Our outdoor plants are supplied at 480 V, but their older machines run on 240 V three-phase and need a little 120 V. We want a ventilated dry-type transformer in its own weatherproof enclosure, standing on a concrete pad.

1. Rating: 300 kVA continuous, 60 Hz, 480 V delta in, 240 V delta out, with up to 15 kVA at 120 V from a centre tap on one phase.
2. Site supplies lie between 435 and 500 V. The input must be adjustable, with the power off, in steps of 15 V at most.
3. Efficiency at 35% load: at least 99.02%, the legal minimum.
4. In 40 °C air, windings may rise 150 K and cabled field terminals 50 K. Impulse level: 10 kV.
5. Our 240 V boards are rated for 22 kA. A bolted fault at the output must stay below that, and the transformer must survive 22 kA.
6. Outdoor duty to NEMA 3R. No opening may pass a 12.7 mm rod.
7. At most 1,000 mm wide, 1,050 deep, 1,300 high and 1,000 kg.
8. It must fit our half-inch anchors, 782 mm apart across the width and 635 in depth, and a shipping skid with M10 bolts at 782 x 550.
9. Cables enter from below through 2-1/2 inch conduits, one for supply and three for load. Supply and centre tap need NEMA two-hole pads; the 240 V phases need four-hole pads. Lugs are up to 38 mm wide. Keep 25 mm of air between bare live parts of different phases and to earth, and 305 mm from floor to lowest lug hole.
10. We move it on forks 50 mm thick, or by crane with 1/2 to 7/8 inch shackles.
11. Wiring and voltage setting are done from the front. One person must be able to lift off the front cover: 20 kg at most.
12. We need 300 a year. This is a middle-priced product: price matters, but losses and outages cost us more.

The designer's answer:

**1. What the rating asks of the coils**

Each winding of a delta carries a third of the power: 300,000 / (3 x 480) = 208 A in the primary and 417 A in the secondary. The lines carry 361 and 722 A.

The smallest voltage step is one turn. I choose 12 V a turn, so the secondary has 20 turns. Seven taps, from 42 down to 36 turns, cover 504 to 432 V. At 15 V a turn the step would just pass, but the core section would grow by a quarter.

**2. A core that meets the loss limit**

The legs are 110 x 260 mm. With 96% steel, flux density is 12 / (4.44 x 60 x 0.02746) = 1.64 T. At 35% load, 99.02% allows 1,039 W of loss. I estimate 388 W in the windings, which leaves 651 W for the core. Ordinary oriented steel would lose about 770 W, so I take 0.23 mm M85-23P5 with step-lap mitres, at about 630 W.

**3. Three coils within the width**

Round coils resist fault forces well. But a stepped round leg of equal area is about 201 mm across, and with the same 69 mm build each side its coil is 339 wide. Three with 10 mm gaps take 1,037 mm, over the limit before any enclosure. Rectangular coils, 248 wide and 494 deep, take 764 mm. Their flat sides then need bracing.

Aluminium suits the price, and the space allows it. The secondary is 360 x 1 mm foil at 1.16 A/mm². The primary has four 7.5 x 4.5 mm strands at 1.54 A/mm², in four layers.

**4. Fault current, and the push it causes**

A 21 mm gap between the windings gives an estimated impedance of 3.9%, so a bolted three-phase fault draws 722 / 0.039 = 18.5 kA. I brace for 22 kA, or 12.7 kA a winding. With a first peak 1.32 times the symmetrical one, 20 turns give 474 kA-turns over 0.36 m: 1.66 T, and a pressure of 1.1 MPa.

- Secondaries are backed by packing along the legs, and by sticks and folding wedges at the ends.
- Primaries bear on each other through sticks, and on a welded S355 brace at each end of the row. I estimate 106 kN on a brace.
- Friction alone can't hold a brace. Four M12 bolts at 80 N m clamp with 33 kN each, and at a friction of 0.2 they hold 27 kN. Eight jack screws in the clamps' end plates therefore back each brace, at 13 kN each.

**5. Coils that grow when hot**

A 360 mm aluminium winding grows 23 x 10⁻⁶ x 360 x 150 = 1.2 mm, more than the steel round it. Solid blocks at both ends would crush it hot or leave it loose cold. The coils stand on solid blocks, and disc springs in the upper blocks press each winding separately. I estimate at least 4.1 kN a winding, against 3.5 kN of endwise fault force with the windings 2 mm out of line.

**6. Cool terminals, with the cables below the heat**

Pads at the top of the coils would be short, but field cables would pass the coils and the lugs would sit in hot air. Instead, each pad is a long 8 mm aluminium bar running down over two GPO-3 terminal bars to lug holes in the inlet air. It sheds the winding's heat on the way. Base brackets 190 mm high put the lowest hole 308 mm above the floor.

The core sits 60 mm behind the middle of the case, leaving 75 mm from pads to front cover. The wide pads step aside between the bars, so that most of the tap bolts stand clear. Three jumpers select the taps.

**7. Air in, rain out**

Air enters 286 floor slots (1,426 cm²), rises through the coil ducts and leaves by 196 slots under the eaves (977 cm²). Slots are 10 mm wide, which stops the rod. Eaves at 45° cover the outlets, a baffle screens the gap above each cover, and the pan's open corners drain.

**8. Weight and lifting**

The weight passes from clamps to brackets, rubber pads and channel feet; the floor sheet is only pressed between pads and feet, not bent. Two box bars between the feet leave 59 mm for forks. Four 12 mm lugs stand above the upper clamps. If two carry 1,000 kg, each sees 4,900 N / ((52 - 28) x 12) = 17 MPa beside its hole.

**Making it, at 300 a year**

- Panels: 2 mm DC01, turret-punched or laser-cut, bent and powder-coated. No press tools are justified.
- Feet, clamps, brackets: 5 mm S235, laser-cut and bent to a 5 mm inside radius.
- Braces: S355 box tube and plasma-cut plate, welded in a jig.
- Coils: wound with their sticks, papers and leads. Core and coils are varnished and baked as one.
- Blocks, wedges, sticks: sawn or milled from pultruded glass.
- Tap loops: 6,300 a year, so slices of one extrusion.
- Flat insulation: steel-rule dies.
- Core: strip sheared to mitres. Leads: flat bar, cut and bent. Pads: laser-cut, bent and tinned. Terminal bars: sawn and drilled.
- Bought: fasteners, disc springs, crimp lugs, cable and ties, clinch nuts, sleeving, isolating bushes, plugs.

**Putting it together**

1. Wind the coils and weld on leads and tinned tap loops.
2. Stack the lower yoke and legs; clamp them, bind the legs and bolt on the brackets.
3. Fit shims, blocks and coils; drive packing and wedges; add sticks and braces.
4. Lace in the top yoke. Fit spring blocks, springs and upper clamps. Draw the clamps down, set the jack screws, tighten the brace bolts, then the studs.
5. Bolt the pads to their bars, fit these on the arms, weld leads and links, then varnish and bake.
6. Fit the jumpers, lower the assembly onto the base, and connect the earth strap.
7. Test, then fit sides, covers and hood.

**Check against the brief**

1. Rating: sections sized for it, with 15 kVA at the centre tap; heat run to be tested.
2. Voltage setting: met, 432 to 504 V in 12 V steps.
3. Efficiency: 105,000 / (105,000 + 630 + 388) = 99.04%; to be tested. The margin is only 21 W.
4. Winding rise: estimated 137 K, to be tested. Terminals: estimated 35 to 47 K of the 50 allowed, to be tested; this is tight. Impulse: to be tested.
5. Three-phase fault: 18.5 kA by estimate, to be tested. Fault from an adjoining phase to the earthed centre tap: missed, at an estimated 25 to 33 kA, which could burst a 22 kA board and is more than the transformer's own coils and leads are braced for. Before release, a reactor of 3 mΩ at 60 Hz must go between the centre tap's lead and its pad, with its room and heat worked out; the bare 120 / 22,000 - 120 / 33,000 = 1.8 mΩ leaves nothing for the windings' resistance or an error in my estimate. The model still lacks this reactor: as drawn, the boards need current-limiting protection ahead of them. Survival of 22 kA: to be tested. The bracing rests on hand sums, with about 245 MPa in the brace posts.
6. NEMA 3R: to be tested. Rod: met, as the 10 mm slots are the widest openings; the baffle leaves 6 mm at each cover's top edge.
7. Size: met, 902 wide over the screw heads, 917 deep, 1,168 high. Mass: 866 kg specified, from my sum of the parts. That is under the limit, but the first unit must be weighed.
8. Anchors: met, 14 mm holes at 782 x 635. Skid: met, with open 13.5 mm holes at 782 x 550 for its own M10 bolts, whose length follows its thickness. Screws 25 mm long would leave only 10 for the skid, after foot, washer and nut.
9. Conduits: met, four 75.4 mm knockouts. Pads: met, two-hole and four-hole as asked, with holes 44 mm apart for 38 mm lugs. Bend room: met, 308 mm against 305. Air gaps: 25 mm between the pads at their closest and at the bar ends; the whole live circuit is to be gauged. The centre tap lead passes about 7 mm from its own coil's start lead, so it is sleeved.
10. Forks: met, 59 mm. Shackles: met, 28 mm holes for the largest pin of 25.4; the hood must come off first.
11. Front access: lugs, taps and ground bar all lie behind the front cover, but coil B's taps 1, 4 and 7 stand behind the centre tap's pad. Room for a spanner there isn't shown, and must be worked out before release. Cover: met, about 14 kg after eight screws.
12. Volume: processes suit it. Price: not costed, which must be done before the design is released. The many hand-fitted sticks and wedges are what I pay for the flat coils.

design.py (build123d, millimetres) builds the pieces and their assembly, and ends with product, the parts list, where each made piece names the folder of its shop programs. Its other words: bodies: what moves as one, the first standing still; joins: how the copies of a body hold; joints: a tree, each at 0 in the pose drawn; after: joints that move first; holds_by: the pair that keeps a setting, or hand, or load; order: each copy with the way it comes from, and how far; show: about six seconds of the product at work; comes_out: pulls right out; carries: the load of its use; yearly: how many are made in a year; spec: the ratings, loads, sizes and flows of such a product; harnesses: wires and cables with their ends, holds and runs, cut to length. Part 1 of 3:

FILE: design.py
"""Ventilated dry-type transformer: 300 kVA, 60 Hz, 480 V delta to 240 V delta with a 120 V centre tap, NEMA 3R.

The front cover faces -x. Seen from the front, left is +y, and coils A, B and C stand from left to right.
A size that ends in _X is a distance toward a cover: from the middle of the core for what the core carries, else from that of the case.
"""

from collections import namedtuple
from functools import cache
from math import cos, radians, sin, sqrt, tan

from build123d import *


# ---------------------------------------------------------------- rating
KVA, HZ, HV_VOLTS, LV_VOLTS = 300, 60, 480, 240
HV_AMPS, LV_AMPS = (round(1000 * KVA / (3 * volts)) for volts in (HV_VOLTS, LV_VOLTS))  # in one winding of each delta

# ---------------------------------------------------------------- stock
SHEET, SHEET_R = 2, 2  # panels: thickness and inside bend radius
PLATE, PLATE_R = 5, 5  # feet, clamps, brackets and arms
THICK_PLATE = 12  # lifting lugs and the clamps' end plates
BOX_R = 6  # outside corners of box tube
BUS, BUS_R = 8, 12  # aluminium leads, links and pads
CLEARANCE_HOLE = {6: 8, 8: 9, 10: 11, 12: 13.5}
HEX_FLATS = {6: 10, 8: 13, 10: 16, 12: 18}
HEAD_H = {8: 5.3, 10: 6.4, 12: 7.5}  # ISO 4017
NUT_H = {8: 6.8, 10: 8.4, 12: 10.8}  # ISO 4032
WASHERS = {  # bore, outside, thickness; sprung washers are drawn pressed flat
    "Washer M8": (8.4, 16, 1.6),
    "Washer M10": (10.5, 20, 2),
    "Washer M12": (13, 24, 2.5),
    "Large washer M8": (8.4, 24, 2),
    "Large washer M10": (10.5, 30, 2.5),
    "Large washer M12": (13, 37, 3),
    "Toothed lock washer M8": (8.4, 15, 0.8),
    "Conical washer M8": (8.4, 18, 2),
    "Conical washer M10": (10.5, 23, 2.5),
    "Conical washer M12": (13, 29, 3),
}
Lug = namedtuple("Lug", "hole width palm length barrel_d barrel_l")  # DIN 46235; the length counts from the hole
JUMPER_LUG = Lug(10.5, 24, 4.5, 55, 16.5, 28)  # 70 mm2 for M10
STRAP_LUG = Lug(8.4, 17, 4, 42, 12.5, 20)  # 35 mm2 for M8

# ---------------------------------------------------------------- enclosure
WIDTH, HEIGHT = 889, 1168
HOOD_PLAY = 0.5  # each side
CASE_W, CASE_D = WIDTH - 2 * (SHEET + HOOD_PLAY), 711  # over the side panels
INNER_W = CASE_W - 2 * SHEET
FOOT_H, FOOT_W, FOOT_L, FOOT_Y = 89, 76, 680, 349  # FOOT_Y: the back of the web
ANCHOR_X, ANCHOR_Y, ANCHOR_HOLE = 635 / 2, 782 / 2, 14  # for 1/2 in anchors
SKID_BOLT_X, SKID_HOLE = 275, 13.5  # left open for the skid's own M10 bolts
FLOOR_BOLT_X = 305
SET_BACK = 60  # core and air inlet lie behind the middle of the case, which leaves the wiring space in front
FORK_BAR, FORK_BAR_WALL, FORK_BAR_PITCH, DRAIN_D = (50, 30), 3, 496, 6  # forks have 59 under the bars

# Heights on the panels count from their lower edge.
CASE_H = HEIGHT - FOOT_H
RETURN_W, RETURN_H = 26, 931  # the side panels' flanges behind the covers
RELIEF_W, RELIEF_DEPTH = 4, 7
EAR_X, EAR_Z = 405, RETURN_H + RELIEF_W
PLUG_X, PLUG_Z, PLUG_HOLE, PLUG_HEAD = 273, 74, 19, 22  # the other side is the same panel, so its plug lies at the rear
SLOPE = 45  # eaves and vent strips
RIDGE_X, EAVE_L, SKIRT = 358, 142, 24
SKIRT_RELIEF, SKIRT_SEAM = 3, 0.6
HOOD_GAP = 0.7  # the hood sits on the side panels' edges by its bend radius
COVER_PLAY = 1  # each side, where the vent strip passes between the side panels
COVER_W, COVER_H = INNER_W - 2 * COVER_PLAY, 933
VENT_L = 150
BAFFLE_X, BAFFLE_W, BAFFLE_H, BAFFLE_L = 244, 22, 42, 874
FLOOR_RIM, FLOOR_CORNER_GAP = 30, (6.5, 2)  # the open corners drain the pan
AIR_SLOT, AIR_SLOT_PITCH = (52, 10), 60  # stops a 12.7 mm rod
VENT_COLUMNS, VENT_ROWS, VENT_ROW_PITCH, VENT_FIRST_ROW = 14, 7, 15, 45
FLOOR_COLUMNS, FLOOR_ROWS, FLOOR_ROW_PITCH = 11, 26, 17
KNOCKOUT_D, KNOCKOUT_H = 75.4, 1.5  # UL 50, for 2-1/2 in conduit from below
KNOCKOUT_X, KNOCKOUT_YS = 300, [-290 + 110 * k for k in range(4)]  # one for the supply and three for the load

SCREW_D, SCREW_PITCH, SCREW_L = 6, 1, 12
CLINCH_HOLE, CLINCH_SHANK, CLINCH_D, CLINCH_H = 8.7, 0.9, 11, 4  # self-clinching nuts take the panel screws
SCREW_EDGE = 13  # panel screws from the nearest edge
COVER_SCREW_Y, COVER_SCREW_ZS = CASE_W / 2 - SCREW_EDGE, [44 + 432 * k for k in range(3)]
SILL_SCREW_Y = 197
SIDE_SCREW_XS = (-277, 0, 277)
HOOD_SCREW_X = 220

# ---------------------------------------------------------------- core and frame
# 12 V a turn on 110 x 260 x 0.96 of grain-oriented steel gives 1.64 T.
# The unit is lifted by the four lugs on the upper clamps, or forked under the two bars between its feet.
LEG_W, STACK, LEG_PITCH, WINDOW_H = 110, 260, 258, 420
LAMINATION_T, CORE_GRADE = 0.23, "M85-23P5"  # high permeability, 1.0 W/kg at this flux: 630 W in the built core
LAP_STEPS = (-6, -3, 0, 3, 6)  # step-lap: how far a sheet's joints lie off the mean mitre
PACKET_LAPS = 2 * LAP_STEPS + 2 * LAP_STEPS[::-1]
CORE_W, CORE_H = 2 * LEG_PITCH + LEG_W, WINDOW_H + 2 * LEG_W
MOUNT_L, MOUNT_W, MOUNT_T = 100, 60, 10  # vibration pads; the rear pair is loaded to 0.4 MPa
MOUNT_X, MOUNT_Y = 210, 385
BUSH_D, BUSH_FLANGE_D, BUSH_FLANGE_T, BUSH_BORE = 20, 37, 6, 12.5
BRACKET_H, BRACKET_W, BRACKET_L = 190, 66, 520  # high enough to leave 305 under the lowest lug holes for cables to bend
RIB_X, RIB_W, RIB_H = 160, 50, BRACKET_H - 2 * PLATE - 1
CLAMP_H, CLAMP_W, CLAMP_L = 115, 55, 840
CLAMP_GAUGE = 32  # holes in the flanges, from the back of the web
NOTCH_W, NOTCH_DEPTH, NOTCH_R = 120, 27, 8  # clears the leads and ducts of each coil; the flange behind it ties the two braces
INSULATION_T, INSULATION_L, INSULATION_H, INSULATION_DROP = 1, 672, 140, 35
SLEEVE_D, SLEEVE_BORE, SLEEVE_L = 20, 13, STACK - 1  # short, so that the clamps bear on the yoke
STUD_L = 310
CLAMP_X = STACK / 2 + INSULATION_T
GAUGE_X = CLAMP_X + CLAMP_GAUGE

# ---------------------------------------------------------------- coils
# Secondary: 20 turns of foil, 10 to each side of its duct. Primary: 42 turns in four layers, tapped at turns 42 to 36.
# Hot, a secondary loses 425 W from 0.56 m2 and a primary 760 W from 1.1 m2: 137 and 126 K by convection alone, of the 150 K rated.
# The 21 between the windings give an impedance of 3.9%.
COIL_H, END_MARGIN = 380, 10
WINDING_H = COIL_H - 2 * END_MARGIN
LV_TURNS, LV_FOIL = 20, (WINDING_H, 1)
HV_TURNS, HV_LAYERS, HV_WIRE, HV_STRANDS, TURN_PITCH = 42, 4, (7.5, 4.5), 4, 31
HV_TEMPER = "1350-H16"  # proof stress 110 MPa
LAYER_PAPER_T = 0.18  # aramid between all layers of both windings: it bears 10 kV of impulse, and its resin diamonds bond the layers
STRAND_PITCH, SEAM_W, SEAM_DEPTH = TURN_PITCH / HV_STRANDS, 1.2, 0.6  # the strands' round edges leave a seam between them
BAND_T, BAND_W = 0.4, 76  # the bands draw the layers tight, and so lie flush
CROSSOVER_T, STEP_OUT_W, STEP_OUT_DEPTH = 5, 30, 60  # the crossover with its aramid pad; the notches in the layer papers
# The primary's three inner layers sit a little high, which balances it against the foil over the range of the taps.
INNER_LAYER_H, BALANCE = (HV_TURNS / HV_LAYERS + 1) * TURN_PITCH, 1.75
OUTER_LAYER_H = INNER_LAYER_H + TURN_PITCH / 2
LOWER_TIP, UPPER_TIP = ((COIL_H - INNER_LAYER_H) / 2 + way * BALANCE for way in (1, -1))  # the narrow ends of the collars' strips
OUTER_TIP = (COIL_H - OUTER_LAYER_H) / 2
FORM_T, FORM_R, FORM_H, FORM_PLAY, WEDGE_ROOM = 2, 3, WINDOW_H - 4, 2, 20
LV_BUILD, HV_BUILD, DUCT, BARRIER_T = 12, 10, 10, 1  # BUILD: half of a winding
LEG_BINDING_T, LEG_SHIM_T, PACKING_W, PACKING_L = 0.5, 0.5, 250, 400
PACKING_T = FORM_PLAY - LEG_BINDING_T - LEG_SHIM_T
WEDGE_W, WEDGE_L, WEDGE_ANGLE, WEDGE_YS = 16, 380, 2, (-46, 0, 46)  # a pair behind each column of sticks
WEDGE_T = (WEDGE_ROOM - LEG_BINDING_T) / 2  # at its middle
STICK_W, STICK_WAIST, STICK_R, STICK_L, STICK_Y = 8, 5, 2.5, 400, 50
SIDE_STICK_XS, CORNER_STICK_ANGLES = (-120, -40, 40, 120), (30, 65)  # angles count from the coil's end round to its side

# Along the axis, 22 kA drives the windings apart with 1.2 kN at most on any tap, or 3.5 kN if they are wound 2 out of line.
# Each winding stands on four solid blocks, and four spring stacks of its own press it down: at least 4.1 kN cold, 5 kN when it has grown by 1.
BLOCK_T, BLOCK_W, BLOCK_ROOM, ARCH_W, ARCH_H = 28, 60, 55, 20, 30  # ROOM: from coil to clamp
PEG_D, PEG_L = 8, 12
BLOCK_GAP = 1.5  # a shim below; above, the springs' travel until the block stops on the clamp
BLOCK_H = BLOCK_ROOM - BLOCK_GAP
DISC_D, DISC_BORE, DISC_T, DISC_FREE_H, DISCS, STACK_H = 20, 10.2, 1.1, 1.55, 16, 19.5  # DIN 2093 A 20; STACK_H: as fitted
POCKET_D, POCKET_PITCH, POCKET_DEPTH = 20.5, 34, STACK_H + WASHERS["Washer M10"][2] - BLOCK_GAP
POCKET_DRAIN_D, POCKET_DRAIN_PITCH, POCKET_DRAIN_DEPTH = 8, 24, 30  # from under the bore of each stack into the arch
TAPS, TAP_IN_USE, TAP_COLUMNS = 7, 3, (40, -40, 0)  # one turn from tap to tap
LOOP_D, LOOP_H, LOOP_REACH, LOOP_STEM, LOOP_NECK_R = 24, 29, 30, 10, 4
TAP_LAND_W, TAP_LAND_T = 16, 0.5  # the weld metal under a loop's stem

# Inner faces of the layers. The ends of a coil have five ducts; the two beside the barrier run all round.
FORM_X, FORM_Y = STACK / 2 + WEDGE_ROOM, LEG_W / 2 + FORM_PLAY
LV_X, LV_Y = FORM_X + FORM_T + DUCT, FORM_Y + FORM_T
BARRIER_X, BARRIER_Y = LV_X + 2 * LV_BUILD + 2 * DUCT, LV_Y + 2 * LV_BUILD + DUCT
HV_X, HV_Y = BARRIER_X + BARRIER_T + DUCT, BARRIER_Y + BARRIER_T + DUCT
COIL_X, COIL_Y = HV_X + 2 * HV_BUILD + DUCT, HV_Y + 2 * HV_BUILD  # the outer face
HV_FACES = [(HV_X + k * HV_BUILD / 2 + k // 2 * DUCT, HV_Y + k * HV_BUILD / 2) for k in range(HV_LAYERS)]
FLAT_Y = FORM_Y - FORM_R  # half the flat of every layer's end
HV_R = HV_Y - FLAT_Y  # the inside corners of the primary's first layer
CORNER_X = HV_X - HV_R  # their centres, and those of the barrier's corners
DUCT_XS = (LV_X - DUCT / 2, LV_X + LV_BUILD + DUCT / 2, BARRIER_X - DUCT / 2, HV_X - DUCT / 2, HV_X + HV_BUILD + DUCT / 2)
ROUND_DUCTS = (2, 3)
BLOCK_X, BLOCK_Y = CORNER_X - DUCT, BARRIER_Y + BARRIER_T / 2
COIL_YS = (LEG_PITCH, 0, -LEG_PITCH)

# A fault of 22 kA presses the windings apart with 1.1 MPa along the sides and 1.0 at the ends.
# The secondaries bear on their legs through the packing, and at the ends through three columns of sticks and wedges.
# The primaries bear on each other through sticks. Their free ends bend to 68 MPa, and form no hinge even if the layers come unbonded.
# At each end of the row a welded brace takes 106 kN, at 245 MPa in its posts and 215 in its ends. It bears on eight jack screws
# in the clamps' end plates, with 13 kN each, and needs no friction. The braces also tie the upper clamps to the lower ones, and earth them.
POST, POST_WALL, POST_X = (100, 40), 5, 78
BRACE_END_T, BRACE_END_L, BRACE_END_W, BRACE_TIP_W, BRACE_TIP_L, BRACE_BACK_L, POST_VENT_D = 20, 372, 60, 34, 45, 266, 13.5
JACK_D, JACK_L, JACK_GAUGES, JACK_GAP = 12, 12, (23, 47), 2  # GAP: from a brace's tip to the end plate, 0.5 to 3.5 as the coils come
END_PLATE_W, END_PLATE_LIP = 80, 28
POST_Y = LEG_PITCH + COIL_Y + DUCT + POST[1] / 2
POST_L = COIL_H + 2 * (BLOCK_ROOM - BRACE_END_T)
BRACE_BOLT_Y = CLAMP_L / 2 - JACK_GAP - BRACE_TIP_W / 2

# Heights above the ground
FLOOR_Z = FOOT_H + SHEET
BRACKET_Z = FLOOR_Z + MOUNT_T
FRAME_Z = BRACKET_Z + BRACKET_H
COIL_Z = FRAME_Z + CLAMP_H + BLOCK_ROOM
MID_Z, COIL_TOP = COIL_Z + COIL_H / 2, COIL_Z + COIL_H
LOWER_CLAMP_Z, UPPER_CLAMP_Z = COIL_Z - BLOCK_ROOM, COIL_TOP + BLOCK_ROOM  # the flanges that bear on the blocks

# Places on a clamp's web, counted from the flange that bears on the blocks
# The outer studs take 30 N m and the inner ones 15, so that the webs press the yoke with 23 kN.
YOKE_BACK = CORE_H / 2 - COIL_H / 2 - BLOCK_ROOM
STUDS = [(side * y, z) for y, z in ((CORE_W / 2 + SLEEVE_D / 2, 27), (LEG_PITCH / 2, YOKE_BACK + SLEEVE_D / 2)) for side in (1, -1)]
LIFT_Y, LIFT_Z, LIFT_D, LIFT_LUG_W, LIFT_LUG_L = 366, 160, 28, 52, 95  # the lug's length counts from its hole
GUSSET_YS, GUSSET_W, GUSSET_H, GUSSET_TOE = (LEG_PITCH / 2, 368), 45, 58, 8
ARM_Z, ARM_END = 50, 12  # END: from an arm's screws to its end, and to the edge of the end plate
EARTH_BOLT_Z, EARTH_STRIP_W, EARTH_STRIP_L, EARTH_STRIP_END = 87, 25, 65, 13

# ---------------------------------------------------------------- leads and terminals
# Bare metal keeps 25 through air from other phases and from earth. Rises count from the top of the coils to the top of the lead.
LEAD_W, LEAD_Y, LEAD_RISE, LEAD_KNEE = 40, 34, 61, 9
LEAD_DEPTH, HV_LEAD_DEPTH = COIL_H - END_MARGIN, COIL_H - LOWER_TIP  # secondary leads are welded across the whole foil, primary leads only to turn 1
LINK_X, BRIDGE_H, BRIDGE_L = 220, 52, 608
LINK_L = LEG_PITCH - 2 * LEAD_Y + LEAD_W
BRACE_T, BRACE_H, BINDING_T = 20, BRIDGE_H - 2 * BUS, 1
WRAP_T = 0.5  # aramid tape, half lapped
HV_LEAD_W, HV_LEAD_REACH, HV_WRAP_REACH, HV_LEAD_ANGLE = 18, 112, 57, 16  # in a corner, between the barrier and the first layer
HV_LEAD_SEAT = Pos(-CORNER_X, FLAT_Y) * Rot(Z=-HV_LEAD_ANGLE) * Pos(DUCT - HV_R - WRAP_T, 0)  # its back, one wrap off the barrier
TAP_LEAD_W, TAP_LEAD_REACH, TAP_WRAP_REACH, TAP_LEAD_KNEE, TAP_LEAD_RAMP = 32, 136, 103, 12, 40  # X4 is earthed: earth faults return by it
TAP_LEAD_LAND = 5  # foil left below its end, for the weld
LOW_RISE, LOW_REACH = 36, 42  # primary and centre tap leads pass under the links, and their pads reach back so far
START_LEAD_X, TAP_LEAD_X, FINISH_LEAD_X = LV_X - BUS, LV_X + LV_BUILD + DUCT - BUS, BARRIER_X - DUCT
START_LEAD_PATH = [(0, -LEAD_DEPTH), (0, LEAD_KNEE), (LEAD_KNEE - LEAD_RISE, LEAD_RISE), (START_LEAD_X - LINK_X - LEAD_W, LEAD_RISE)]
FINISH_LEAD_PATH = [(0, -LEAD_DEPTH), (0, LEAD_RISE), (FINISH_LEAD_X - LINK_X - LEAD_W, LEAD_RISE)]
TAP_LEAD_PATH = [(0, TAP_LEAD_LAND - LEAD_DEPTH), (0, TAP_LEAD_KNEE), (-TAP_LEAD_RAMP, LOW_RISE), (-TAP_LEAD_REACH, LOW_RISE)]
TAP_WRAP_PATH = [(0, 0), *TAP_LEAD_PATH[1:-1], (-TAP_WRAP_REACH, LOW_RISE)]
HV_LEAD_PATH = [(0, -HV_LEAD_DEPTH), (0, LOW_RISE), (-HV_LEAD_REACH, LOW_RISE)]
HV_WRAP_PATH = [(0, TURN_PITCH - HV_LEAD_DEPTH), (0, LOW_RISE), (-HV_WRAP_REACH, LOW_RISE)]
BRIDGE_PATH = [(BRIDGE_L / 2, 0), (BRIDGE_L / 2, BRIDGE_H), (-BRIDGE_L / 2, BRIDGE_H), (-BRIDGE_L / 2, 0)]
# Each pad is a long bar that runs from its lead, down over both terminal bars, to lug holes in the inlet air below the coils.
# It sheds the winding's heat on the way: cabled and at rated load, the lugs rise 35 to 47 K of the 50 allowed. No field cable passes a coil.
BAR_X, BAR_T, BAR_H, BAR_L, BAR_PITCH = 300, 32, 50, CLAMP_L, 326
BAR_Z, LOWER_BAR_Z = MID_Z + BAR_PITCH / 2, MID_Z - BAR_PITCH / 2
PAD_X = BAR_X + BAR_T
NEMA_HOLE, NEMA_PITCH, NEMA_END = 14.3, 44.45, 16  # NEMA CC 1 terminal pad
PAD_DROP, JUMPER_DROP = 45, 42  # from the middle of the lower bar to the first lug hole, and of the upper bar to a jumper's bolt
X_PAD_W, H_PAD_W, X4_PAD_W = 88, 32, 40
X_NECK, X4_NECK = (-60, 10), (0, 26)  # between the bars these pads step aside from the taps: their edges there, from the bolts
NECK_DROP, PAD_BOLT_PITCH = 31, 25
# Field lugs up to 41 wide keep 25 between them. H3 lies further in, clear of the arms.
X_PAD_YS = [y - LEAD_Y + LEAD_W / 2 - X_PAD_W / 2 for y in COIL_YS]  # X1, X2, X3
H_PAD_YS = [y + offset for y, offset in zip(COIL_YS, (84, 99, 99))]  # H3, H1, H2
X4_PAD_Y = 32
TAP_LEAD_Y = X4_PAD_Y - (X4_PAD_W - TAP_LEAD_W) / 2
PAD_BOLTS = [(y, row * PAD_BOLT_PITCH / 2) for y in (*X_PAD_YS, *H_PAD_YS, X4_PAD_Y) for row in (1, -1)]
ARM_TAB, ARM_GAUGE, ARM_BOLT_PITCH, ARM_KNEES = 37, 23, 25, (14, 50)
ARM_X, ARM_BOLT_Y = CLAMP_X + PLATE + END_PLATE_W - ARM_END, BAR_L / 2 - ARM_GAUGE
ARM_L, ARM_DROP = BAR_X - ARM_X, UPPER_CLAMP_Z + ARM_Z - BAR_Z
# In each column of taps a jumper's lug is turned so far from straight ahead, and its slack then hangs behind the pads.
JUMPER_ANGLES = (67, 90, 85)
JUMPER_D, SHORT_JUMPER_L, TAP_TO_TIE, TIE_TO_PAD = 13.3, 275, 380, 245  # free lengths that reach all seven taps
TIE_X, TIE_YS = BAR_X + 8, (-200, 0, 260)  # the long jumper lies on the lower bar
GROUND_X, GROUND_Y = 205, 120  # the bar stands between the knockouts and the air slots
GROUND_L, GROUND_W, GROUND_H, GROUND_GAUGE, GROUND_HOLE_Z = 210, 45, 60, 30, 45
GROUND_HOLES, GROUND_HOLE_PITCH, GROUND_BOLT_PITCH = 7, 30, 90
BOND_X, BOND_Z, STRAP_L = 70, 50, 165  # the strap's stud on the web of the left base bracket, and its free length
EARTH_STUD_D, EARTH_STUD_PITCH, EARTH_STUD_L, EARTH_FLANGE_D, EARTH_FLANGE_T = 8, 1.25, 20, 18, 3

ON_BASE = (Align.CENTER, Align.CENTER, Align.MIN)
UNDER_BASE = (Align.CENTER, Align.CENTER, Align.MAX)
SIDES = (1, -1)


# ---------------------------------------------------------------- shared features
def beside(path, distance):
    """The corners of a path that runs so far to the left of the given one."""
    points = [Vector(*point) for point in path]
    lefts = [Vector(a.Y - b.Y, b.X - a.X).normalized() for a, b in zip(points, points[1:])]
    return [point + (a + b) * distance / (1 + a.dot(b)) for point, a, b in zip(points, [lefts[0], *lefts], [*lefts, lefts[-1]])]


def bent_section(plane, path, thickness, radius):
    """Section of bent stock. The path runs along one face through the sharp corners, with the metal to its left."""
    near, far = beside(path, 0), beside(path, thickness)
    with BuildSketch(plane) as section:
        Polygon(*near, *reversed(far), align=None)
        for k in range(1, len(path) - 1):
            turns_left = (near[k] - near[k - 1]).cross(near[k + 1] - near[k]).Z > 0
            inside, outside = (far[k], near[k]) if turns_left else (near[k], far[k])
            fillet(section.vertices().sort_by_distance(inside)[0], radius)
            fillet(section.vertices().sort_by_distance(outside)[0], radius + thickness)
    return section.sketch


def channel_section(plane, height, flange):
    """A channel of plate: the back of its web rises from the origin, and its flanges point to the right."""
    return bent_section(plane, [(flange, height), (0, height), (0, 0), (flange, 0)], PLATE, PLATE_R)


def tray_section(plane, width, rim):
    """A panel with both edges turned up, centred on the origin."""
    return bent_section(plane, [(-width / 2, rim), (-width / 2, 0), (width / 2, 0), (width / 2, rim)], SHEET, SHEET_R)


def box_section(plane, size, wall):
    with BuildSketch(plane) as section:
        RectangleRounded(*size, BOX_R)
        RectangleRounded(size[0] - 2 * wall, size[1] - 2 * wall, BOX_R - wall, mode=Mode.SUBTRACT)
    return section.sketch


def layer_outline(x, y, mode=Mode.ADD):
    """One face of a coil's layer; the corner radius grows with the build."""
    return RectangleRounded(2 * x, 2 * y, y - FLAT_Y, mode=mode)


def facing(point, way):
    """A place whose z points the given way."""
    return Plane(point, z_dir=way).location


def clinch_holes(rows):
    with Locations(*[seat for row in rows for seat in row]):
        Hole(CLINCH_HOLE / 2, SHEET)


# ---------------------------------------------------------------- enclosure
# Seats of the clinch nuts on the inner faces of a panel, one row for each face
FLOOR_NUTS = [
    *[[facing((x, side * (INNER_W / 2 - SHEET), SCREW_EDGE), (0, -side, 0)) for x in SIDE_SCREW_XS] for side in SIDES],
    *[[facing((end * (CASE_D / 2 - SHEET), side * SILL_SCREW_Y, SCREW_EDGE), (-end, 0, 0)) for side in SIDES] for end in SIDES],
]
SIDE_NUTS = [
    *[[facing((end * (CASE_D / 2 - SHEET), SCREW_EDGE, z), (-end, 0, 0)) for z in COVER_SCREW_ZS] for end in SIDES],
    [facing((end * HOOD_SCREW_X, SHEET, CASE_H - SCREW_EDGE), (0, 1, 0)) for end in SIDES],
]


def make_foot():
    """Channel, open outward: anchors and skid bolts below, floor and hold-down bolts above."""
    with BuildPart() as foot:
        extrude(channel_section(Plane.YZ, FOOT_H, FOOT_W), FOOT_L / 2, both=True)
        with BuildSketch():
            with Locations((0, ANCHOR_Y - FOOT_Y)):
                with GridLocations(2 * ANCHOR_X, 0, 2, 1):
                    Circle(ANCHOR_HOLE / 2)
                with GridLocations(2 * SKID_BOLT_X, 0, 2, 1):
                    Circle(SKID_HOLE / 2)
        extrude(amount=PLATE, mode=Mode.SUBTRACT)
        with BuildSketch(Plane.XY.offset(FOOT_H)):
            with Locations((0, MOUNT_Y - FOOT_Y)):
                with GridLocations(2 * MOUNT_X, 0, 2, 1):
                    Circle(CLEARANCE_HOLE[12] / 2)
                with GridLocations(2 * FLOOR_BOLT_X, 0, 2, 1):
                    Circle(CLEARANCE_HOLE[8] / 2)
        extrude(amount=-PLATE, mode=Mode.SUBTRACT)
    return foot.part


def make_fork_bar():
    """Welded between the feet, so that forks bear neither on the floor nor on its bolts; 88 MPa on forks 400 apart"""
    with BuildPart() as bar:
        extrude(box_section(Plane.XZ, FORK_BAR, FORK_BAR_WALL), FOOT_Y, both=True)
        Cylinder(DRAIN_D / 2, FORK_BAR[1], align=UNDER_BASE, mode=Mode.SUBTRACT)
    return bar.part


def make_floor_pan():
    """Slotted air inlet with conduit knockouts in front; its rims take the lower screws of the sides and covers"""
    with BuildPart() as pan:
        extrude(tray_section(Plane.YZ, INNER_W, FLOOR_RIM), CASE_D / 2 - FLOOR_CORNER_GAP[0], both=True)
        extrude(tray_section(Plane.XZ, CASE_D, FLOOR_RIM), CASE_W / 2 - RETURN_W - FLOOR_CORNER_GAP[1], both=True)
        clinch_holes(FLOOR_NUTS)
        with BuildSketch():
            with Locations((SET_BACK, 0)), GridLocations(FLOOR_ROW_PITCH, AIR_SLOT_PITCH, FLOOR_ROWS, FLOOR_COLUMNS):
                SlotOverall(*AIR_SLOT, rotation=90)
            with GridLocations(2 * MOUNT_X, 2 * MOUNT_Y, 2, 2):
                Circle(CLEARANCE_HOLE[12] / 2)
            with GridLocations(2 * FLOOR_BOLT_X, 2 * MOUNT_Y, 2, 2):
                Circle(CLEARANCE_HOLE[8] / 2)
            with Locations((-GROUND_X - GROUND_GAUGE, GROUND_Y)), GridLocations(0, GROUND_BOLT_PITCH, 1, 2):
                Circle(CLEARANCE_HOLE[8] / 2)
        extrude(amount=SHEET, mode=Mode.SUBTRACT)
        with Locations(*[(-KNOCKOUT_X, y) for y in KNOCKOUT_YS]):
            Cylinder(KNOCKOUT_D / 2, SHEET + KNOCKOUT_H, align=ON_BASE)
            Cylinder(KNOCKOUT_D / 2, KNOCKOUT_H, align=ON_BASE, mode=Mode.SUBTRACT)
    return pan.part


def side_gable():
    """Half the outline of a side panel above its return flanges: the ear, then the edge that follows the hood."""
    below = SHEET + HOOD_GAP
    ridge_x, top = RIDGE_X - below * tan(radians(SLOPE / 2)), CASE_H - below
    return [(EAR_X, EAR_Z), (EAR_X, top - (EAR_X - ridge_x) * tan(radians(SLOPE))), (ridge_x, top)]


def make_side_panel():
    """Outer face on y = 0. Return flanges take the cover screws, and the ears close the ends of the eaves."""
    gable = side_gable()
    with BuildPart() as panel:
        extrude(tray_section(Plane.XY, CASE_D, RETURN_W), RETURN_H)
        with BuildSketch(Plane.XZ):
            with Locations((0, RETURN_H + RELIEF_W / 2)):
                Rectangle(CASE_D, RELIEF_W)
                with GridLocations(CASE_D, 0, 2, 1):
                    SlotOverall(2 * RELIEF_DEPTH, RELIEF_W, mode=Mode.SUBTRACT)
            Polygon(*gable, *[(-x, z) for x, z in reversed(gable)], align=None)
        extrude(amount=-SHEET)
        with BuildSketch(Plane.XZ):
            with Locations((-PLUG_X, PLUG_Z)):
                Circle(PLUG_HOLE / 2)
        extrude(amount=-SHEET, mode=Mode.SUBTRACT)
        with BuildSketch(Plane.XZ):
            with Locations(*[(x, SCREW_EDGE) for x in SIDE_SCREW_XS]):
                Circle(CLEARANCE_HOLE[SCREW_D] / 2)
        extrude(amount=-SHEET, mode=Mode.SUBTRACT)
        clinch_holes(SIDE_NUTS)
    return panel.part


def make_cover():
    """Outer face on x = 0. The slotted top leans in under the eave; two open slots sit on the sill screws."""
    lean = Vector(cos(radians(SLOPE)), 0, sin(radians(SLOPE)))
    vent = Plane((0, 0, COVER_H), x_dir=lean, z_dir=(-lean.Z, 0, lean.X))
    path = [(VENT_L * lean.X, COVER_H + VENT_L * lean.Z), (0, COVER_H), (0, 0)]
    with BuildPart() as cover:
        extrude(bent_section(Plane.XZ, path, SHEET, SHEET_R), COVER_W / 2, both=True)
        with BuildSketch(Plane.YZ):
            with Locations(*[(side * COVER_SCREW_Y, z) for side in SIDES for z in COVER_SCREW_ZS]):
                Circle(CLEARANCE_HOLE[SCREW_D] / 2)
            with GridLocations(2 * SILL_SCREW_Y, 0, 2, 1):
                SlotCenterToCenter(2 * SCREW_EDGE, CLEARANCE_HOLE[SCREW_D], rotation=90)
        extrude(amount=SHEET, mode=Mode.SUBTRACT)
        with BuildSketch(vent):
            with Locations((VENT_FIRST_ROW, 0)):
                with GridLocations(VENT_ROW_PITCH, AIR_SLOT_PITCH, VENT_ROWS, VENT_COLUMNS, align=(Align.MIN, Align.CENTER)):
                    SlotOverall(*AIR_SLOT, rotation=90)
        extrude(amount=-SHEET, mode=Mode.SUBTRACT)
    return cover.part


def make_hood():
    """Top face on z = 0. Two eaves slope from the flat top, and the skirts at each side meet in mitres."""
    run, fall = cos(radians(SLOPE)), sin(radians(SLOPE))
    tip_x, tip_z = RIDGE_X + EAVE_L * run, -EAVE_L * fall
    roof = [(tip_x, tip_z), (RIDGE_X, 0), (-RIDGE_X, 0), (-tip_x, tip_z)]
    with BuildPart() as hood:
        extrude(tray_section(Plane((0, 0, 0), x_dir=(0, -1, 0), z_dir=(1, 0, 0)), WIDTH, SKIRT), RIDGE_X - SKIRT_RELIEF, both=True)
        for end in SIDES:
            eave = Plane((end * RIDGE_X, 0, 0), x_dir=(0, -end, 0), z_dir=(end * run, 0, -fall))
            extrude(tray_section(eave.offset(SKIRT_RELIEF), WIDTH, SKIRT), EAVE_L - SKIRT_RELIEF)
        with BuildSketch(Plane.XZ):
            for end in SIDES:
                with Locations((end * RIDGE_X, 0)):
                    Rectangle(SKIRT_SEAM, 3 * SKIRT, rotation=-end * SLOPE / 2)
        extrude(amount=WIDTH, both=True, mode=Mode.SUBTRACT)
        extrude(bent_section(Plane.XZ, roof, SHEET, SHEET_R), WIDTH / 2 - SHEET - SHEET_R - SKIRT_RELIEF / 2, both=True)
        with BuildSketch(Plane.XZ):
            with Locations((0, -SCREW_EDGE)), GridLocations(2 * HOOD_SCREW_X, 0, 2, 1):
                Circle(CLEARANCE_HOLE[SCREW_D] / 2)
        extrude(amount=WIDTH, both=True, mode=Mode.SUBTRACT)
    return hood.part


def make_hood_baffle():
    """Angle under the hood that keeps rods and blown rain from passing over a cover's top edge"""
    with BuildPart() as baffle:
        extrude(bent_section(Plane.XZ, [(BAFFLE_W, 0), (0, 0), (0, -BAFFLE_H)], SHEET, SHEET_R), BAFFLE_L / 2, both=True)
    return baffle.part


# ---------------------------------------------------------------- core and frame
def core_stack(outline):
    """Laminations stacked along x, each packet with the outline for its step. The joints step at every sheet; drawn in packets"""
    packet = STACK / len(PACKET_LAPS)
    with BuildPart() as stack:
        for k, lap in enumerate(PACKET_LAPS):
            with BuildSketch(Plane.YZ.offset(k * packet - STACK / 2)):
                Polygon(*outline(lap), align=None)
            extrude(amount=packet, dir=(1, 0, 0))
    return stack.part


def yoke_sheet(lap):
    end, half = CORE_W / 2 + lap, LEG_W / 2 + lap
    return [(-end, 0), (end, 0), (end - LEG_W, LEG_W), (half, LEG_W), (0, LEG_W - half), (-half, LEG_W), (LEG_W - end, LEG_W)]


def outer_leg_sheet(lap):
    half, tip, shoulder = LEG_W / 2, CORE_H / 2 - lap, WINDOW_H / 2 - lap
    return [(half, -tip), (half, tip), (-half, shoulder), (-half, -shoulder)]


def centre_leg_sheet(lap):
    half, shoulder = LEG_W / 2, WINDOW_H / 2 + lap
    upper = [(half, shoulder), (0, shoulder + half), (-half, shoulder)]
    return [*upper, *[(-y, -z) for y, z in upper]]


def make_yoke():
    """Back on z = 0, mitred at both ends, with a V-notch for the centre leg."""
    return core_stack(yoke_sheet)


def make_outer_leg():
    return core_stack(outer_leg_sheet)


def make_centre_leg():
    return core_stack(centre_leg_sheet)


def make_core_clamp():
    """Channel with its back on x = 0 and its notched flange on z = 0. One pattern of holes serves all four places."""
    with BuildPart() as clamp:
        extrude(channel_section(Plane.XZ, CLAMP_H, CLAMP_W), CLAMP_L / 2, both=True)
        with BuildSketch() as notches:
            with Locations(*[(CLAMP_W - NOTCH_DEPTH / 2, y) for y in COIL_YS]):
                Trapezoid(NOTCH_W + 2 * NOTCH_DEPTH, NOTCH_DEPTH, 45, rotation=90)
            fillet(notches.vertices().group_by(Axis.X)[0], NOTCH_R)
        extrude(amount=PLATE, mode=Mode.SUBTRACT)
        with BuildSketch(Plane.YZ):
            with Locations(*STUDS):
                Circle(CLEARANCE_HOLE[12] / 2)
            with Locations((0, EARTH_BOLT_Z)):
                Circle(CLEARANCE_HOLE[8] / 2)
        extrude(amount=PLATE, mode=Mode.SUBTRACT)
        with BuildSketch():
            with Locations((CLAMP_GAUGE, 0)), GridLocations(0, 2 * BRACE_BOLT_Y, 1, 2):
                Circle(CLEARANCE_HOLE[12] / 2)
            with Locations(*[(BLOCK_X - CLAMP_X, y) for y in COIL_YS]), GridLocations(0, 2 * BLOCK_Y, 1, 2):
                Circle(CLEARANCE_HOLE[PEG_D] / 2)
        extrude(amount=PLATE, mode=Mode.SUBTRACT)
        with BuildSketch(Plane.XY.offset(CLAMP_H)):
            with Locations((CLAMP_GAUGE, 0)), GridLocations(0, 2 * MOUNT_Y, 1, 2):
                Circle(CLEARANCE_HOLE[12] / 2)
        extrude(amount=-PLATE, mode=Mode.SUBTRACT)
    return clamp.part


def make_clamp_end_plate():
    """Welded across a clamp's end. Its lip reaches behind the brace's tip and takes two jack screws; in front it carries an arm."""
    with BuildPart() as plate:
        with BuildSketch(Plane.XZ):
            with Locations((PLATE, -END_PLATE_LIP)):
                Rectangle(END_PLATE_W, CLAMP_H + END_PLATE_LIP, align=(Align.MIN, Align.MIN))
            with Locations(*[(gauge, -BRACE_END_T / 2) for gauge in JACK_GAUGES]):
                Circle(JACK_D / 2, mode=Mode.SUBTRACT)
            with Locations((ARM_X - CLAMP_X, ARM_Z)), GridLocations(0, ARM_BOLT_PITCH, 1, 2):
                Circle(8 / 2, mode=Mode.SUBTRACT)
        extrude(amount=THICK_PLATE / 2, both=True)
    return plate.part


def make_lifting_lug():
    """About its hole, which stands clear above the clamp and takes a shackle of 1/2 to 7/8 in; lap-welded to the back of the web."""
    with BuildPart() as lug:
        with BuildSketch(Plane.YZ):
            Rectangle(LIFT_LUG_W, LIFT_LUG_L, align=(Align.CENTER, Align.MAX))
            Circle(LIFT_LUG_W / 2)
            Circle(LIFT_D / 2, mode=Mode.SUBTRACT)
        extrude(amount=-THICK_PLATE)
    return lug.part


def make_brace_post():
    """Upright of an end brace; two sticks pass the outer coil's push to its broad face."""
    with BuildPart() as post:
        extrude(box_section(Plane.XY, POST, POST_WALL), POST_L / 2, both=True)
    return post.part


def make_brace_end():
    """Joins two posts, which stand on y = 0. Its tips pass between coil blocks and jack screws, and are bolted to the clamps' flanges."""
    tip, bolt_y, back = BRACE_END_L / 2, BRACE_BOLT_Y - POST_Y, POST[1] / 2
    neck, belly, inner, outer = tip - BRACE_TIP_L, back - BRACE_END_W, bolt_y - BRACE_TIP_W / 2, bolt_y + BRACE_TIP_W / 2
    half = [(neck + belly - inner, belly), (neck, inner), (tip, inner), (tip, outer), (BRACE_BACK_L / 2, outer), (BRACE_BACK_L / 2, back)]
    with BuildPart() as plate:
        with BuildSketch():
            Polygon(*half, *[(-x, y) for x, y in reversed(half)], align=None)
            with Locations((0, bolt_y)), GridLocations(2 * GAUGE_X, 0, 2, 1):
                Circle(CLEARANCE_HOLE[12] / 2, mode=Mode.SUBTRACT)
            with GridLocations(2 * POST_X, 0, 2, 1):
                Circle(POST_VENT_D / 2, mode=Mode.SUBTRACT)
        extrude(amount=BRACE_END_T / 2, both=True)
    return plate.part


def make_clamp_gusset():
    """Props a clamp's flange against the coil blocks; its corner is cropped to clear the bend."""
    with BuildPart() as gusset:
        with BuildSketch(Plane.XZ):
            Polygon((GUSSET_TOE, 0), (GUSSET_W, 0), (GUSSET_W, GUSSET_TOE), (GUSSET_TOE, GUSSET_H), (0, GUSSET_H), (0, GUSSET_TOE), align=None)
        extrude(amount=PLATE / 2, both=True)
    return gusset.part


def make_base_bracket():
    """Channel under the lower clamps; its web stands over the web of the foot. One pattern of holes serves both sides."""
    with BuildPart() as bracket:
        extrude(channel_section(Plane.YZ, BRACKET_H, BRACKET_W), BRACKET_L / 2, both=True)
        with BuildSketch():
            with Locations((0, MOUNT_Y - FOOT_Y)), GridLocations(2 * MOUNT_X, 0, 2, 1):
                Circle(BUSH_D / 2)
        extrude(amount=PLATE, mode=Mode.SUBTRACT)
        with BuildSketch(Plane.XY.offset(BRACKET_H)):
            with Locations(*[(end * SET_BACK, MOUNT_Y - FOOT_Y) for end in SIDES]), GridLocations(2 * GAUGE_X, 0, 2, 1):
                Circle(CLEARANCE_HOLE[12] / 2)
        extrude(amount=-PLATE, mode=Mode.SUBTRACT)
    return bracket.part


def make_bracket_rib():
    """Stands between a base bracket's flanges, so that core and coils don't sway on its web."""
    half = [(0, RIB_H / 2 - GUSSET_TOE), (GUSSET_TOE, RIB_H / 2), (RIB_W, RIB_H / 2)]
    with BuildPart() as rib:
        with BuildSketch(Plane.YZ):
            Polygon(*[(y, -z) for y, z in half], *reversed(half), align=None)
        extrude(amount=PLATE / 2, both=True)
    return rib.part


def make_yoke_insulation():
    """Aramid board between yoke and clamp; it hangs on the studs and is notched for the earth strip."""
    with BuildPart() as board:
        with BuildSketch(Plane.YZ):
            with Locations((0, -INSULATION_DROP)):
                Rectangle(INSULATION_L, INSULATION_H, align=(Align.CENTER, Align.MIN))
            with Locations(*STUDS):
                Circle(CLEARANCE_HOLE[12] / 2, mode=Mode.SUBTRACT)
            with Locations((0, EARTH_BOLT_Z + EARTH_STRIP_END - EARTH_STRIP_L - 1)):
                Rectangle(EARTH_STRIP_W + 2, INSULATION_H, align=(Align.CENTER, Align.MIN), mode=Mode.SUBTRACT)
        extrude(amount=-INSULATION_T)
    return board.part


def make_core_earth_strip():
    """Squeezed against the top yoke and bolted to the rear clamp: the core's only earth."""
    with BuildPart() as strip:
        with BuildSketch(Plane.YZ):
            with Locations((0, EARTH_STRIP_END)):
                RectangleRounded(EARTH_STRIP_W, EARTH_STRIP_L, 2, align=(Align.CENTER, Align.MAX))
            Circle(CLEARANCE_HOLE[8] / 2, mode=Mode.SUBTRACT)
        extrude(amount=-INSULATION_T)
    return strip.part


def make_stud_sleeve():
    """Insulates a clamp stud and locates the yoke, which bears on it."""
    with BuildPart() as sleeve:
        Cylinder(SLEEVE_D / 2, SLEEVE_L)
        Hole(SLEEVE_BORE / 2)
    return sleeve.part


def make_vibration_pad():
    with BuildPart() as pad:
        with BuildSketch():
            RectangleRounded(MOUNT_L, MOUNT_W, 5)
            Circle(CLEARANCE_HOLE[12] / 2, mode=Mode.SUBTRACT)
        extrude(amount=MOUNT_T)
    return pad.part


# ---------------------------------------------------------------- coils
LOWER_COLLAR_SEAT, UPPER_COLLAR_SEAT = Pos(0, 0, -COIL_H / 2), Pos(0, 0, COIL_H / 2) * Rot(X=180)


def insulating_tube(x, y, wall, height):
    with BuildPart() as tube:
        with BuildSketch():
            layer_outline(x + wall, y + wall)
            layer_outline(x, y, Mode.SUBTRACT)
        extrude(amount=height / 2, both=True)
    return tube.part


def ducted_winding(x, y, build, height):
    """The room of a winding whose halves lie together along the sides and part round an air duct at each end."""
    with BuildPart() as winding:
        with BuildSketch():
            layer_outline(x + 2 * build + DUCT, y + 2 * build)
            layer_outline(x, y, Mode.SUBTRACT)
        extrude(amount=height / 2, both=True)
        with BuildSketch():
            layer_outline(x + build + DUCT, y + build)
            Rectangle(2 * COIL_X, 2 * (y + build - 1), mode=Mode.INTERSECT)  # varnish fills the thin tips
            layer_outline(x + build, y + build, Mode.SUBTRACT)
        extrude(amount=height / 2, both=True, mode=Mode.SUBTRACT)
    return winding.part


def make_coil_form():
    return insulating_tube(FORM_X, FORM_Y, FORM_T, FORM_H)


def make_secondary_winding():
    return ducted_winding(LV_X, LV_Y, LV_BUILD, WINDING_H)


def make_barrier():
    return insulating_tube(BARRIER_X, BARRIER_Y, BARRIER_T, COIL_H)


def layer_paper(layer):
    """Lies over the given layer of the primary, with a notch where the strands step out into the next."""
    x, y = (face + HV_BUILD / 2 for face in HV_FACES[layer - 1])
    with BuildPart() as paper:
        add(insulating_tube(x - LAYER_PAPER_T, y - LAYER_PAPER_T, LAYER_PAPER_T, OUTER_LAYER_H))
        with Locations((x, 0, COIL_H / 2) if layer % 2 else (-CORNER_X, y, -COIL_H / 2)):
            Box(STEP_OUT_W, STEP_OUT_W, 2 * STEP_OUT_DEPTH, mode=Mode.SUBTRACT)
    return paper.part


def make_inner_layer_paper():
    return layer_paper(1)


def make_middle_layer_paper():
    return layer_paper(2)


def make_outer_layer_paper():
    return layer_paper(3)


def layer_papers():
    return [layer_paper(layer) for layer in range(1, HV_LAYERS)]


def collar(seat, strips):
    """One tapered strip of aramid board for each layer of the primary, their straight edges on z = 0.

    A strip is given by the width of its tip, the end of the coil where that lies, and the side along which it runs first.
    The turns lie level across the coil's ends and climb half a pitch along each side, and so does the strip's other edge.
    """
    faces = [*HV_FACES, (COIL_X - BAND_T, COIL_Y - BAND_T)]
    with BuildPart() as ring:
        for inner, outer, (tip, end, side) in zip(faces, faces[1:], strips):
            add(half_strip(inner, outer, tip, end, side))
            add(half_strip(inner, outer, tip + TURN_PITCH / 2, -end, -side))
        add(ducted_winding(HV_X, HV_Y, HV_BUILD, COIL_H), mode=Mode.INTERSECT)
        add([seat.inverse() * paper for paper in layer_papers()], mode=Mode.SUBTRACT)
    return ring.part


def half_strip(inner, outer, width, end, side):
    wider = width + TURN_PITCH / 2
    ramp = [(-COIL_X, 0), (COIL_X, 0), (COIL_X, width), (CORNER_X, width), (-CORNER_X, wider), (-COIL_X, wider)]
    with BuildPart() as strip:
        with BuildSketch():
            layer_outline(*outer)
            layer_outline(*inner, Mode.SUBTRACT)
        extrude(amount=BAND_W)
        with BuildSketch(Plane.XZ):
            Polygon(*[(end * x, z) for x, z in ramp], align=None)
        extrude(amount=COIL_Y, dir=(0, side, 0), mode=Mode.INTERSECT)
    return strip.part


@cache
def make_lower_collar():
    """Fills out under the helix of each layer, so that the primary bears evenly on its blocks."""
    return collar(LOWER_COLLAR_SEAT, [(LOWER_TIP, -1, 1), (LOWER_TIP, -1, -1), (LOWER_TIP, -1, 1), (OUTER_TIP, 1, -1)])


@cache
def make_upper_collar():
    """As the lower one; it is fitted upside down."""
    return collar(UPPER_COLLAR_SEAT, [(UPPER_TIP, 1, -1), (UPPER_TIP, 1, 1), (UPPER_TIP, 1, -1), (OUTER_TIP, 1, 1)])


def crossover_outline(x, mode=Mode.ADD):
    """The crossover on the coil's rear face at x, padded out to both sides."""
    half = [(x, FLAT_Y), (x + CROSSOVER_T, TURN_PITCH / 2)]
    return Polygon(*[(x, -y) for x, y in half], *reversed(half), align=None, mode=mode)

def make_primary_winding():
    """Turn 1 begins at the bottom of the inner face, where its four stripped strands are set in onto the lead.

    The outer layer has two turns at the top, crosses over down the rear, and climbs from the bottom to end with the six tap turns
    in the middle. Between the bands its strands lie open to the air. Their helix is drawn as rings
    """
    open_h = COIL_H - 2 * BAND_W
    count = int(open_h / 2 / STRAND_PITCH)
    with BuildPart() as winding:
        add(ducted_winding(HV_X, HV_Y, HV_BUILD, COIL_H))
        with BuildSketch(*[Plane.XY.offset(end * (open_h + BAND_W) / 2) for end in SIDES]):
            layer_outline(COIL_X, COIL_Y)
            layer_outline(COIL_X - BAND_T, COIL_Y - BAND_T, Mode.SUBTRACT)
        extrude(amount=BAND_W / 2, both=True, mode=Mode.SUBTRACT)
        add([LOWER_COLLAR_SEAT * make_lower_collar(), UPPER_COLLAR_SEAT * make_upper_collar()], mode=Mode.SUBTRACT)
        add(layer_papers(), mode=Mode.SUBTRACT)
        with BuildSketch(*[Plane.XY.offset(k * STRAND_PITCH) for k in range(-count, count + 1)]):
            layer_outline(COIL_X, COIL_Y)
            layer_outline(COIL_X - SEAM_DEPTH, COIL_Y - SEAM_DEPTH, Mode.SUBTRACT)
            Rectangle(COIL_X, 2 * FLAT_Y, align=(Align.MIN, Align.CENTER), mode=Mode.SUBTRACT)
        extrude(amount=SEAM_W / 2, both=True, mode=Mode.SUBTRACT)
        with BuildSketch(Plane.XY.offset(-OUTER_LAYER_H / 2)):
            crossover_outline(COIL_X - BAND_T)
        extrude(amount=OUTER_LAYER_H - 2 * TURN_PITCH)
        with Locations(*[tap_point(0, tap) - Vector(0, 0, MID_Z) for tap in range(1, TAPS + 1)]):  # the strands are fused at each tap
            Box(TAP_LAND_T + SEAM_DEPTH, TAP_LAND_W, LOOP_H, align=(Align.MIN, Align.CENTER, Align.CENTER))
        with Locations(HV_LEAD_SEAT * Pos(-BUS, 0, LOWER_TIP - COIL_H / 2)):
            Box(HV_WIRE[1], HV_LEAD_W, HV_STRANDS * HV_WIRE[0], align=(Align.MAX, Align.CENTER, Align.MIN))
    return winding.part


def make_coil_band():
    """Glass tape, wound on under tension over the primary's collar, end turns and crossover."""
    with BuildPart() as band:
        with BuildSketch():
            for inset, mode in ((0, Mode.ADD), (BAND_T, Mode.SUBTRACT)):
                layer_outline(COIL_X - inset, COIL_Y - inset, mode)
                crossover_outline(COIL_X - inset, mode)
        extrude(amount=BAND_W / 2, both=True)
    return band.part


def make_secondary_end_filler():
    """Aramid strip, wound in beside each edge of the foil; it covers the edge and takes the pressure of the blocks."""
    return ducted_winding(LV_X, LV_Y, LV_BUILD, END_MARGIN)


def make_duct_stick():
    """Pultruded dogbone; x lies across the duct."""
    with BuildPart() as stick:
        with BuildSketch():
            RectangleRounded(DUCT, STICK_W, STICK_R)
            with GridLocations(0, STICK_WAIST + 2 * STICK_R, 1, 2):
                Circle(STICK_R, mode=Mode.SUBTRACT)
        extrude(amount=STICK_L / 2, both=True)
    return stick.part


def make_lead_packer():
    """Fills the duct behind a start or finish lead, so that the lead carries the next layer as a stick would."""
    with BuildPart() as packer:
        Box(DUCT - BUS, LEAD_W, COIL_H)
    return packer.part


def make_leg_binding():
    """Glass tape, wound tight on the cramped leg; it keeps the sheets pressed through the window, and the wedges off their faces."""
    with BuildPart() as binding:
        with BuildSketch():
            RectangleRounded(STACK + 2 * LEG_BINDING_T, LEG_W + 2 * LEG_BINDING_T, LEG_BINDING_T)
            Rectangle(STACK, LEG_W, mode=Mode.SUBTRACT)
        extrude(amount=PACKING_L / 2, both=True)
    return binding.part


def make_leg_shim():
    """Aramid, laid against the form's side in as many plies of 0.25 as make the packing drive tight: none to four."""
    with BuildPart() as shim:
        Box(PACKING_W, LEG_SHIM_T, PACKING_L)
    return shim.part


def make_leg_packing():
    """Driven between the side of a leg and its shim; it backs the secondary's flat side and passes heat to the core."""
    with BuildPart() as packing:
        Box(PACKING_W, PACKING_T, PACKING_L)
    return packing.part


def make_leg_wedge():
    """One of a folding pair, its back on x = 0. The first is held from below while its mate is driven down tight; the taper locks itself.

    Each may end 20 high or low in the window, so a pair takes up 1.4 either way.
    """
    end = WEDGE_L / 2
    taper = end * tan(radians(WEDGE_ANGLE))
    with BuildPart() as wedge:
        with BuildSketch(Plane.XZ):
            Polygon((0, -end), (WEDGE_T + taper, -end), (WEDGE_T - taper, end), (0, end), align=None)
        extrude(amount=WEDGE_W / 2, both=True)
    return wedge.part


def make_coil_block():
    """One leg bears on each winding's filler or collar at z = 0. Air reaches the side ducts through the arch; the peg sits in the clamp."""
    with BuildPart() as block:
        Box(BLOCK_T, BLOCK_W, BLOCK_H, align=UNDER_BASE)
        Box(BLOCK_T, ARCH_W, ARCH_H, align=UNDER_BASE, mode=Mode.SUBTRACT)
        with Locations((0, 0, -BLOCK_H)):
            Cylinder(PEG_D / 2, PEG_L, align=UNDER_BASE)
    return block.part


def make_spring_block():
    """The upper coil block, with a pocket for a spring stack behind each leg. The pockets drain into the arch, so that no resin sets in them."""
    with BuildPart() as block:
        add(make_coil_block())
        with Locations((0, 0, -BLOCK_H)), GridLocations(0, POCKET_PITCH, 1, 2):
            Cylinder(POCKET_D / 2, POCKET_DEPTH, align=ON_BASE, mode=Mode.SUBTRACT)
        with Locations((0, 0, -BLOCK_H)), GridLocations(0, POCKET_DRAIN_PITCH, 1, 2):
            Cylinder(POCKET_DRAIN_D / 2, POCKET_DRAIN_DEPTH, align=ON_BASE, mode=Mode.SUBTRACT)
    return block.part


def make_block_shim():
    """Hard aramid board under a lower block; none to 3 thick, by the measured height of the coil, so that the springs get their set."""
    with BuildPart() as shim:
        with BuildSketch():
            Rectangle(BLOCK_T, BLOCK_W)
            Circle(CLEARANCE_HOLE[PEG_D] / 2, mode=Mode.SUBTRACT)
        extrude(amount=BLOCK_GAP)
    return shim.part


def make_tap_loop():
    """A closed eye for an upright M10 bolt, as high as its turn. Both ends are faced flat and tinned: 357 mm2 each, 21 MPa at 15 N m.

    It is plated loose. On the winder, copper chill jaws grip the eye and keep its tin from melting while the bare stem is welded
    across all four stripped strands, before the turn is laid down on an aramid patch.
    """
    with BuildPart() as loop:
        with BuildSketch() as section:
            Rectangle(LOOP_REACH, LOOP_STEM, align=(Align.MAX, Align.CENTER))
            with Locations((-LOOP_REACH, 0)):
                Circle(LOOP_D / 2)
            fillet(section.vertices().group_by(Axis.X)[-2], LOOP_NECK_R)
        extrude(amount=LOOP_H / 2, both=True)
        with Locations((-LOOP_REACH, 0)):
            Hole(CLEARANCE_HOLE[10] / 2)
    return loop.part


# ---------------------------------------------------------------- leads and terminals
def bent_bar(path, width, plane=Plane.XZ):
    with BuildPart() as bar:
        extrude(bent_section(plane, path, BUS, BUS_R), width / 2, both=True)
    return bar.part


def lead_wrap(path, width):
    with BuildPart() as wrap:
        extrude(bent_section(Plane.XZ, beside(path, -WRAP_T), BUS + 2 * WRAP_T, BUS_R - WRAP_T), width / 2 + WRAP_T, both=True)
        extrude(bent_section(Plane.XZ, path, BUS, BUS_R), width / 2, both=True, mode=Mode.SUBTRACT)
    return wrap.part


def make_start_lead():
    """From the secondary's first turn; it slopes forward under the clamp. z = 0 is the top of the coil."""
    return bent_bar(START_LEAD_PATH, LEAD_W)


def make_finish_lead():
    """From the secondary's last turn to an X pad."""
    return bent_bar(FINISH_LEAD_PATH, LEAD_W)


def make_centre_tap_lead():
    """From turn 10 of the middle secondary to X4."""
    return bent_bar(TAP_LEAD_PATH, TAP_LEAD_W)


def make_primary_lead():
    """From turn 1 at the bottom of the primary's inner face, up the duct beside the barrier and out over the coil to an H pad."""
    return bent_bar(HV_LEAD_PATH, HV_LEAD_W)


def make_primary_lead_wrap():
    """Covers the lead from its weld on turn 1, which is dressed flush, until it has passed under the links."""
    return lead_wrap(HV_WRAP_PATH, HV_LEAD_W)
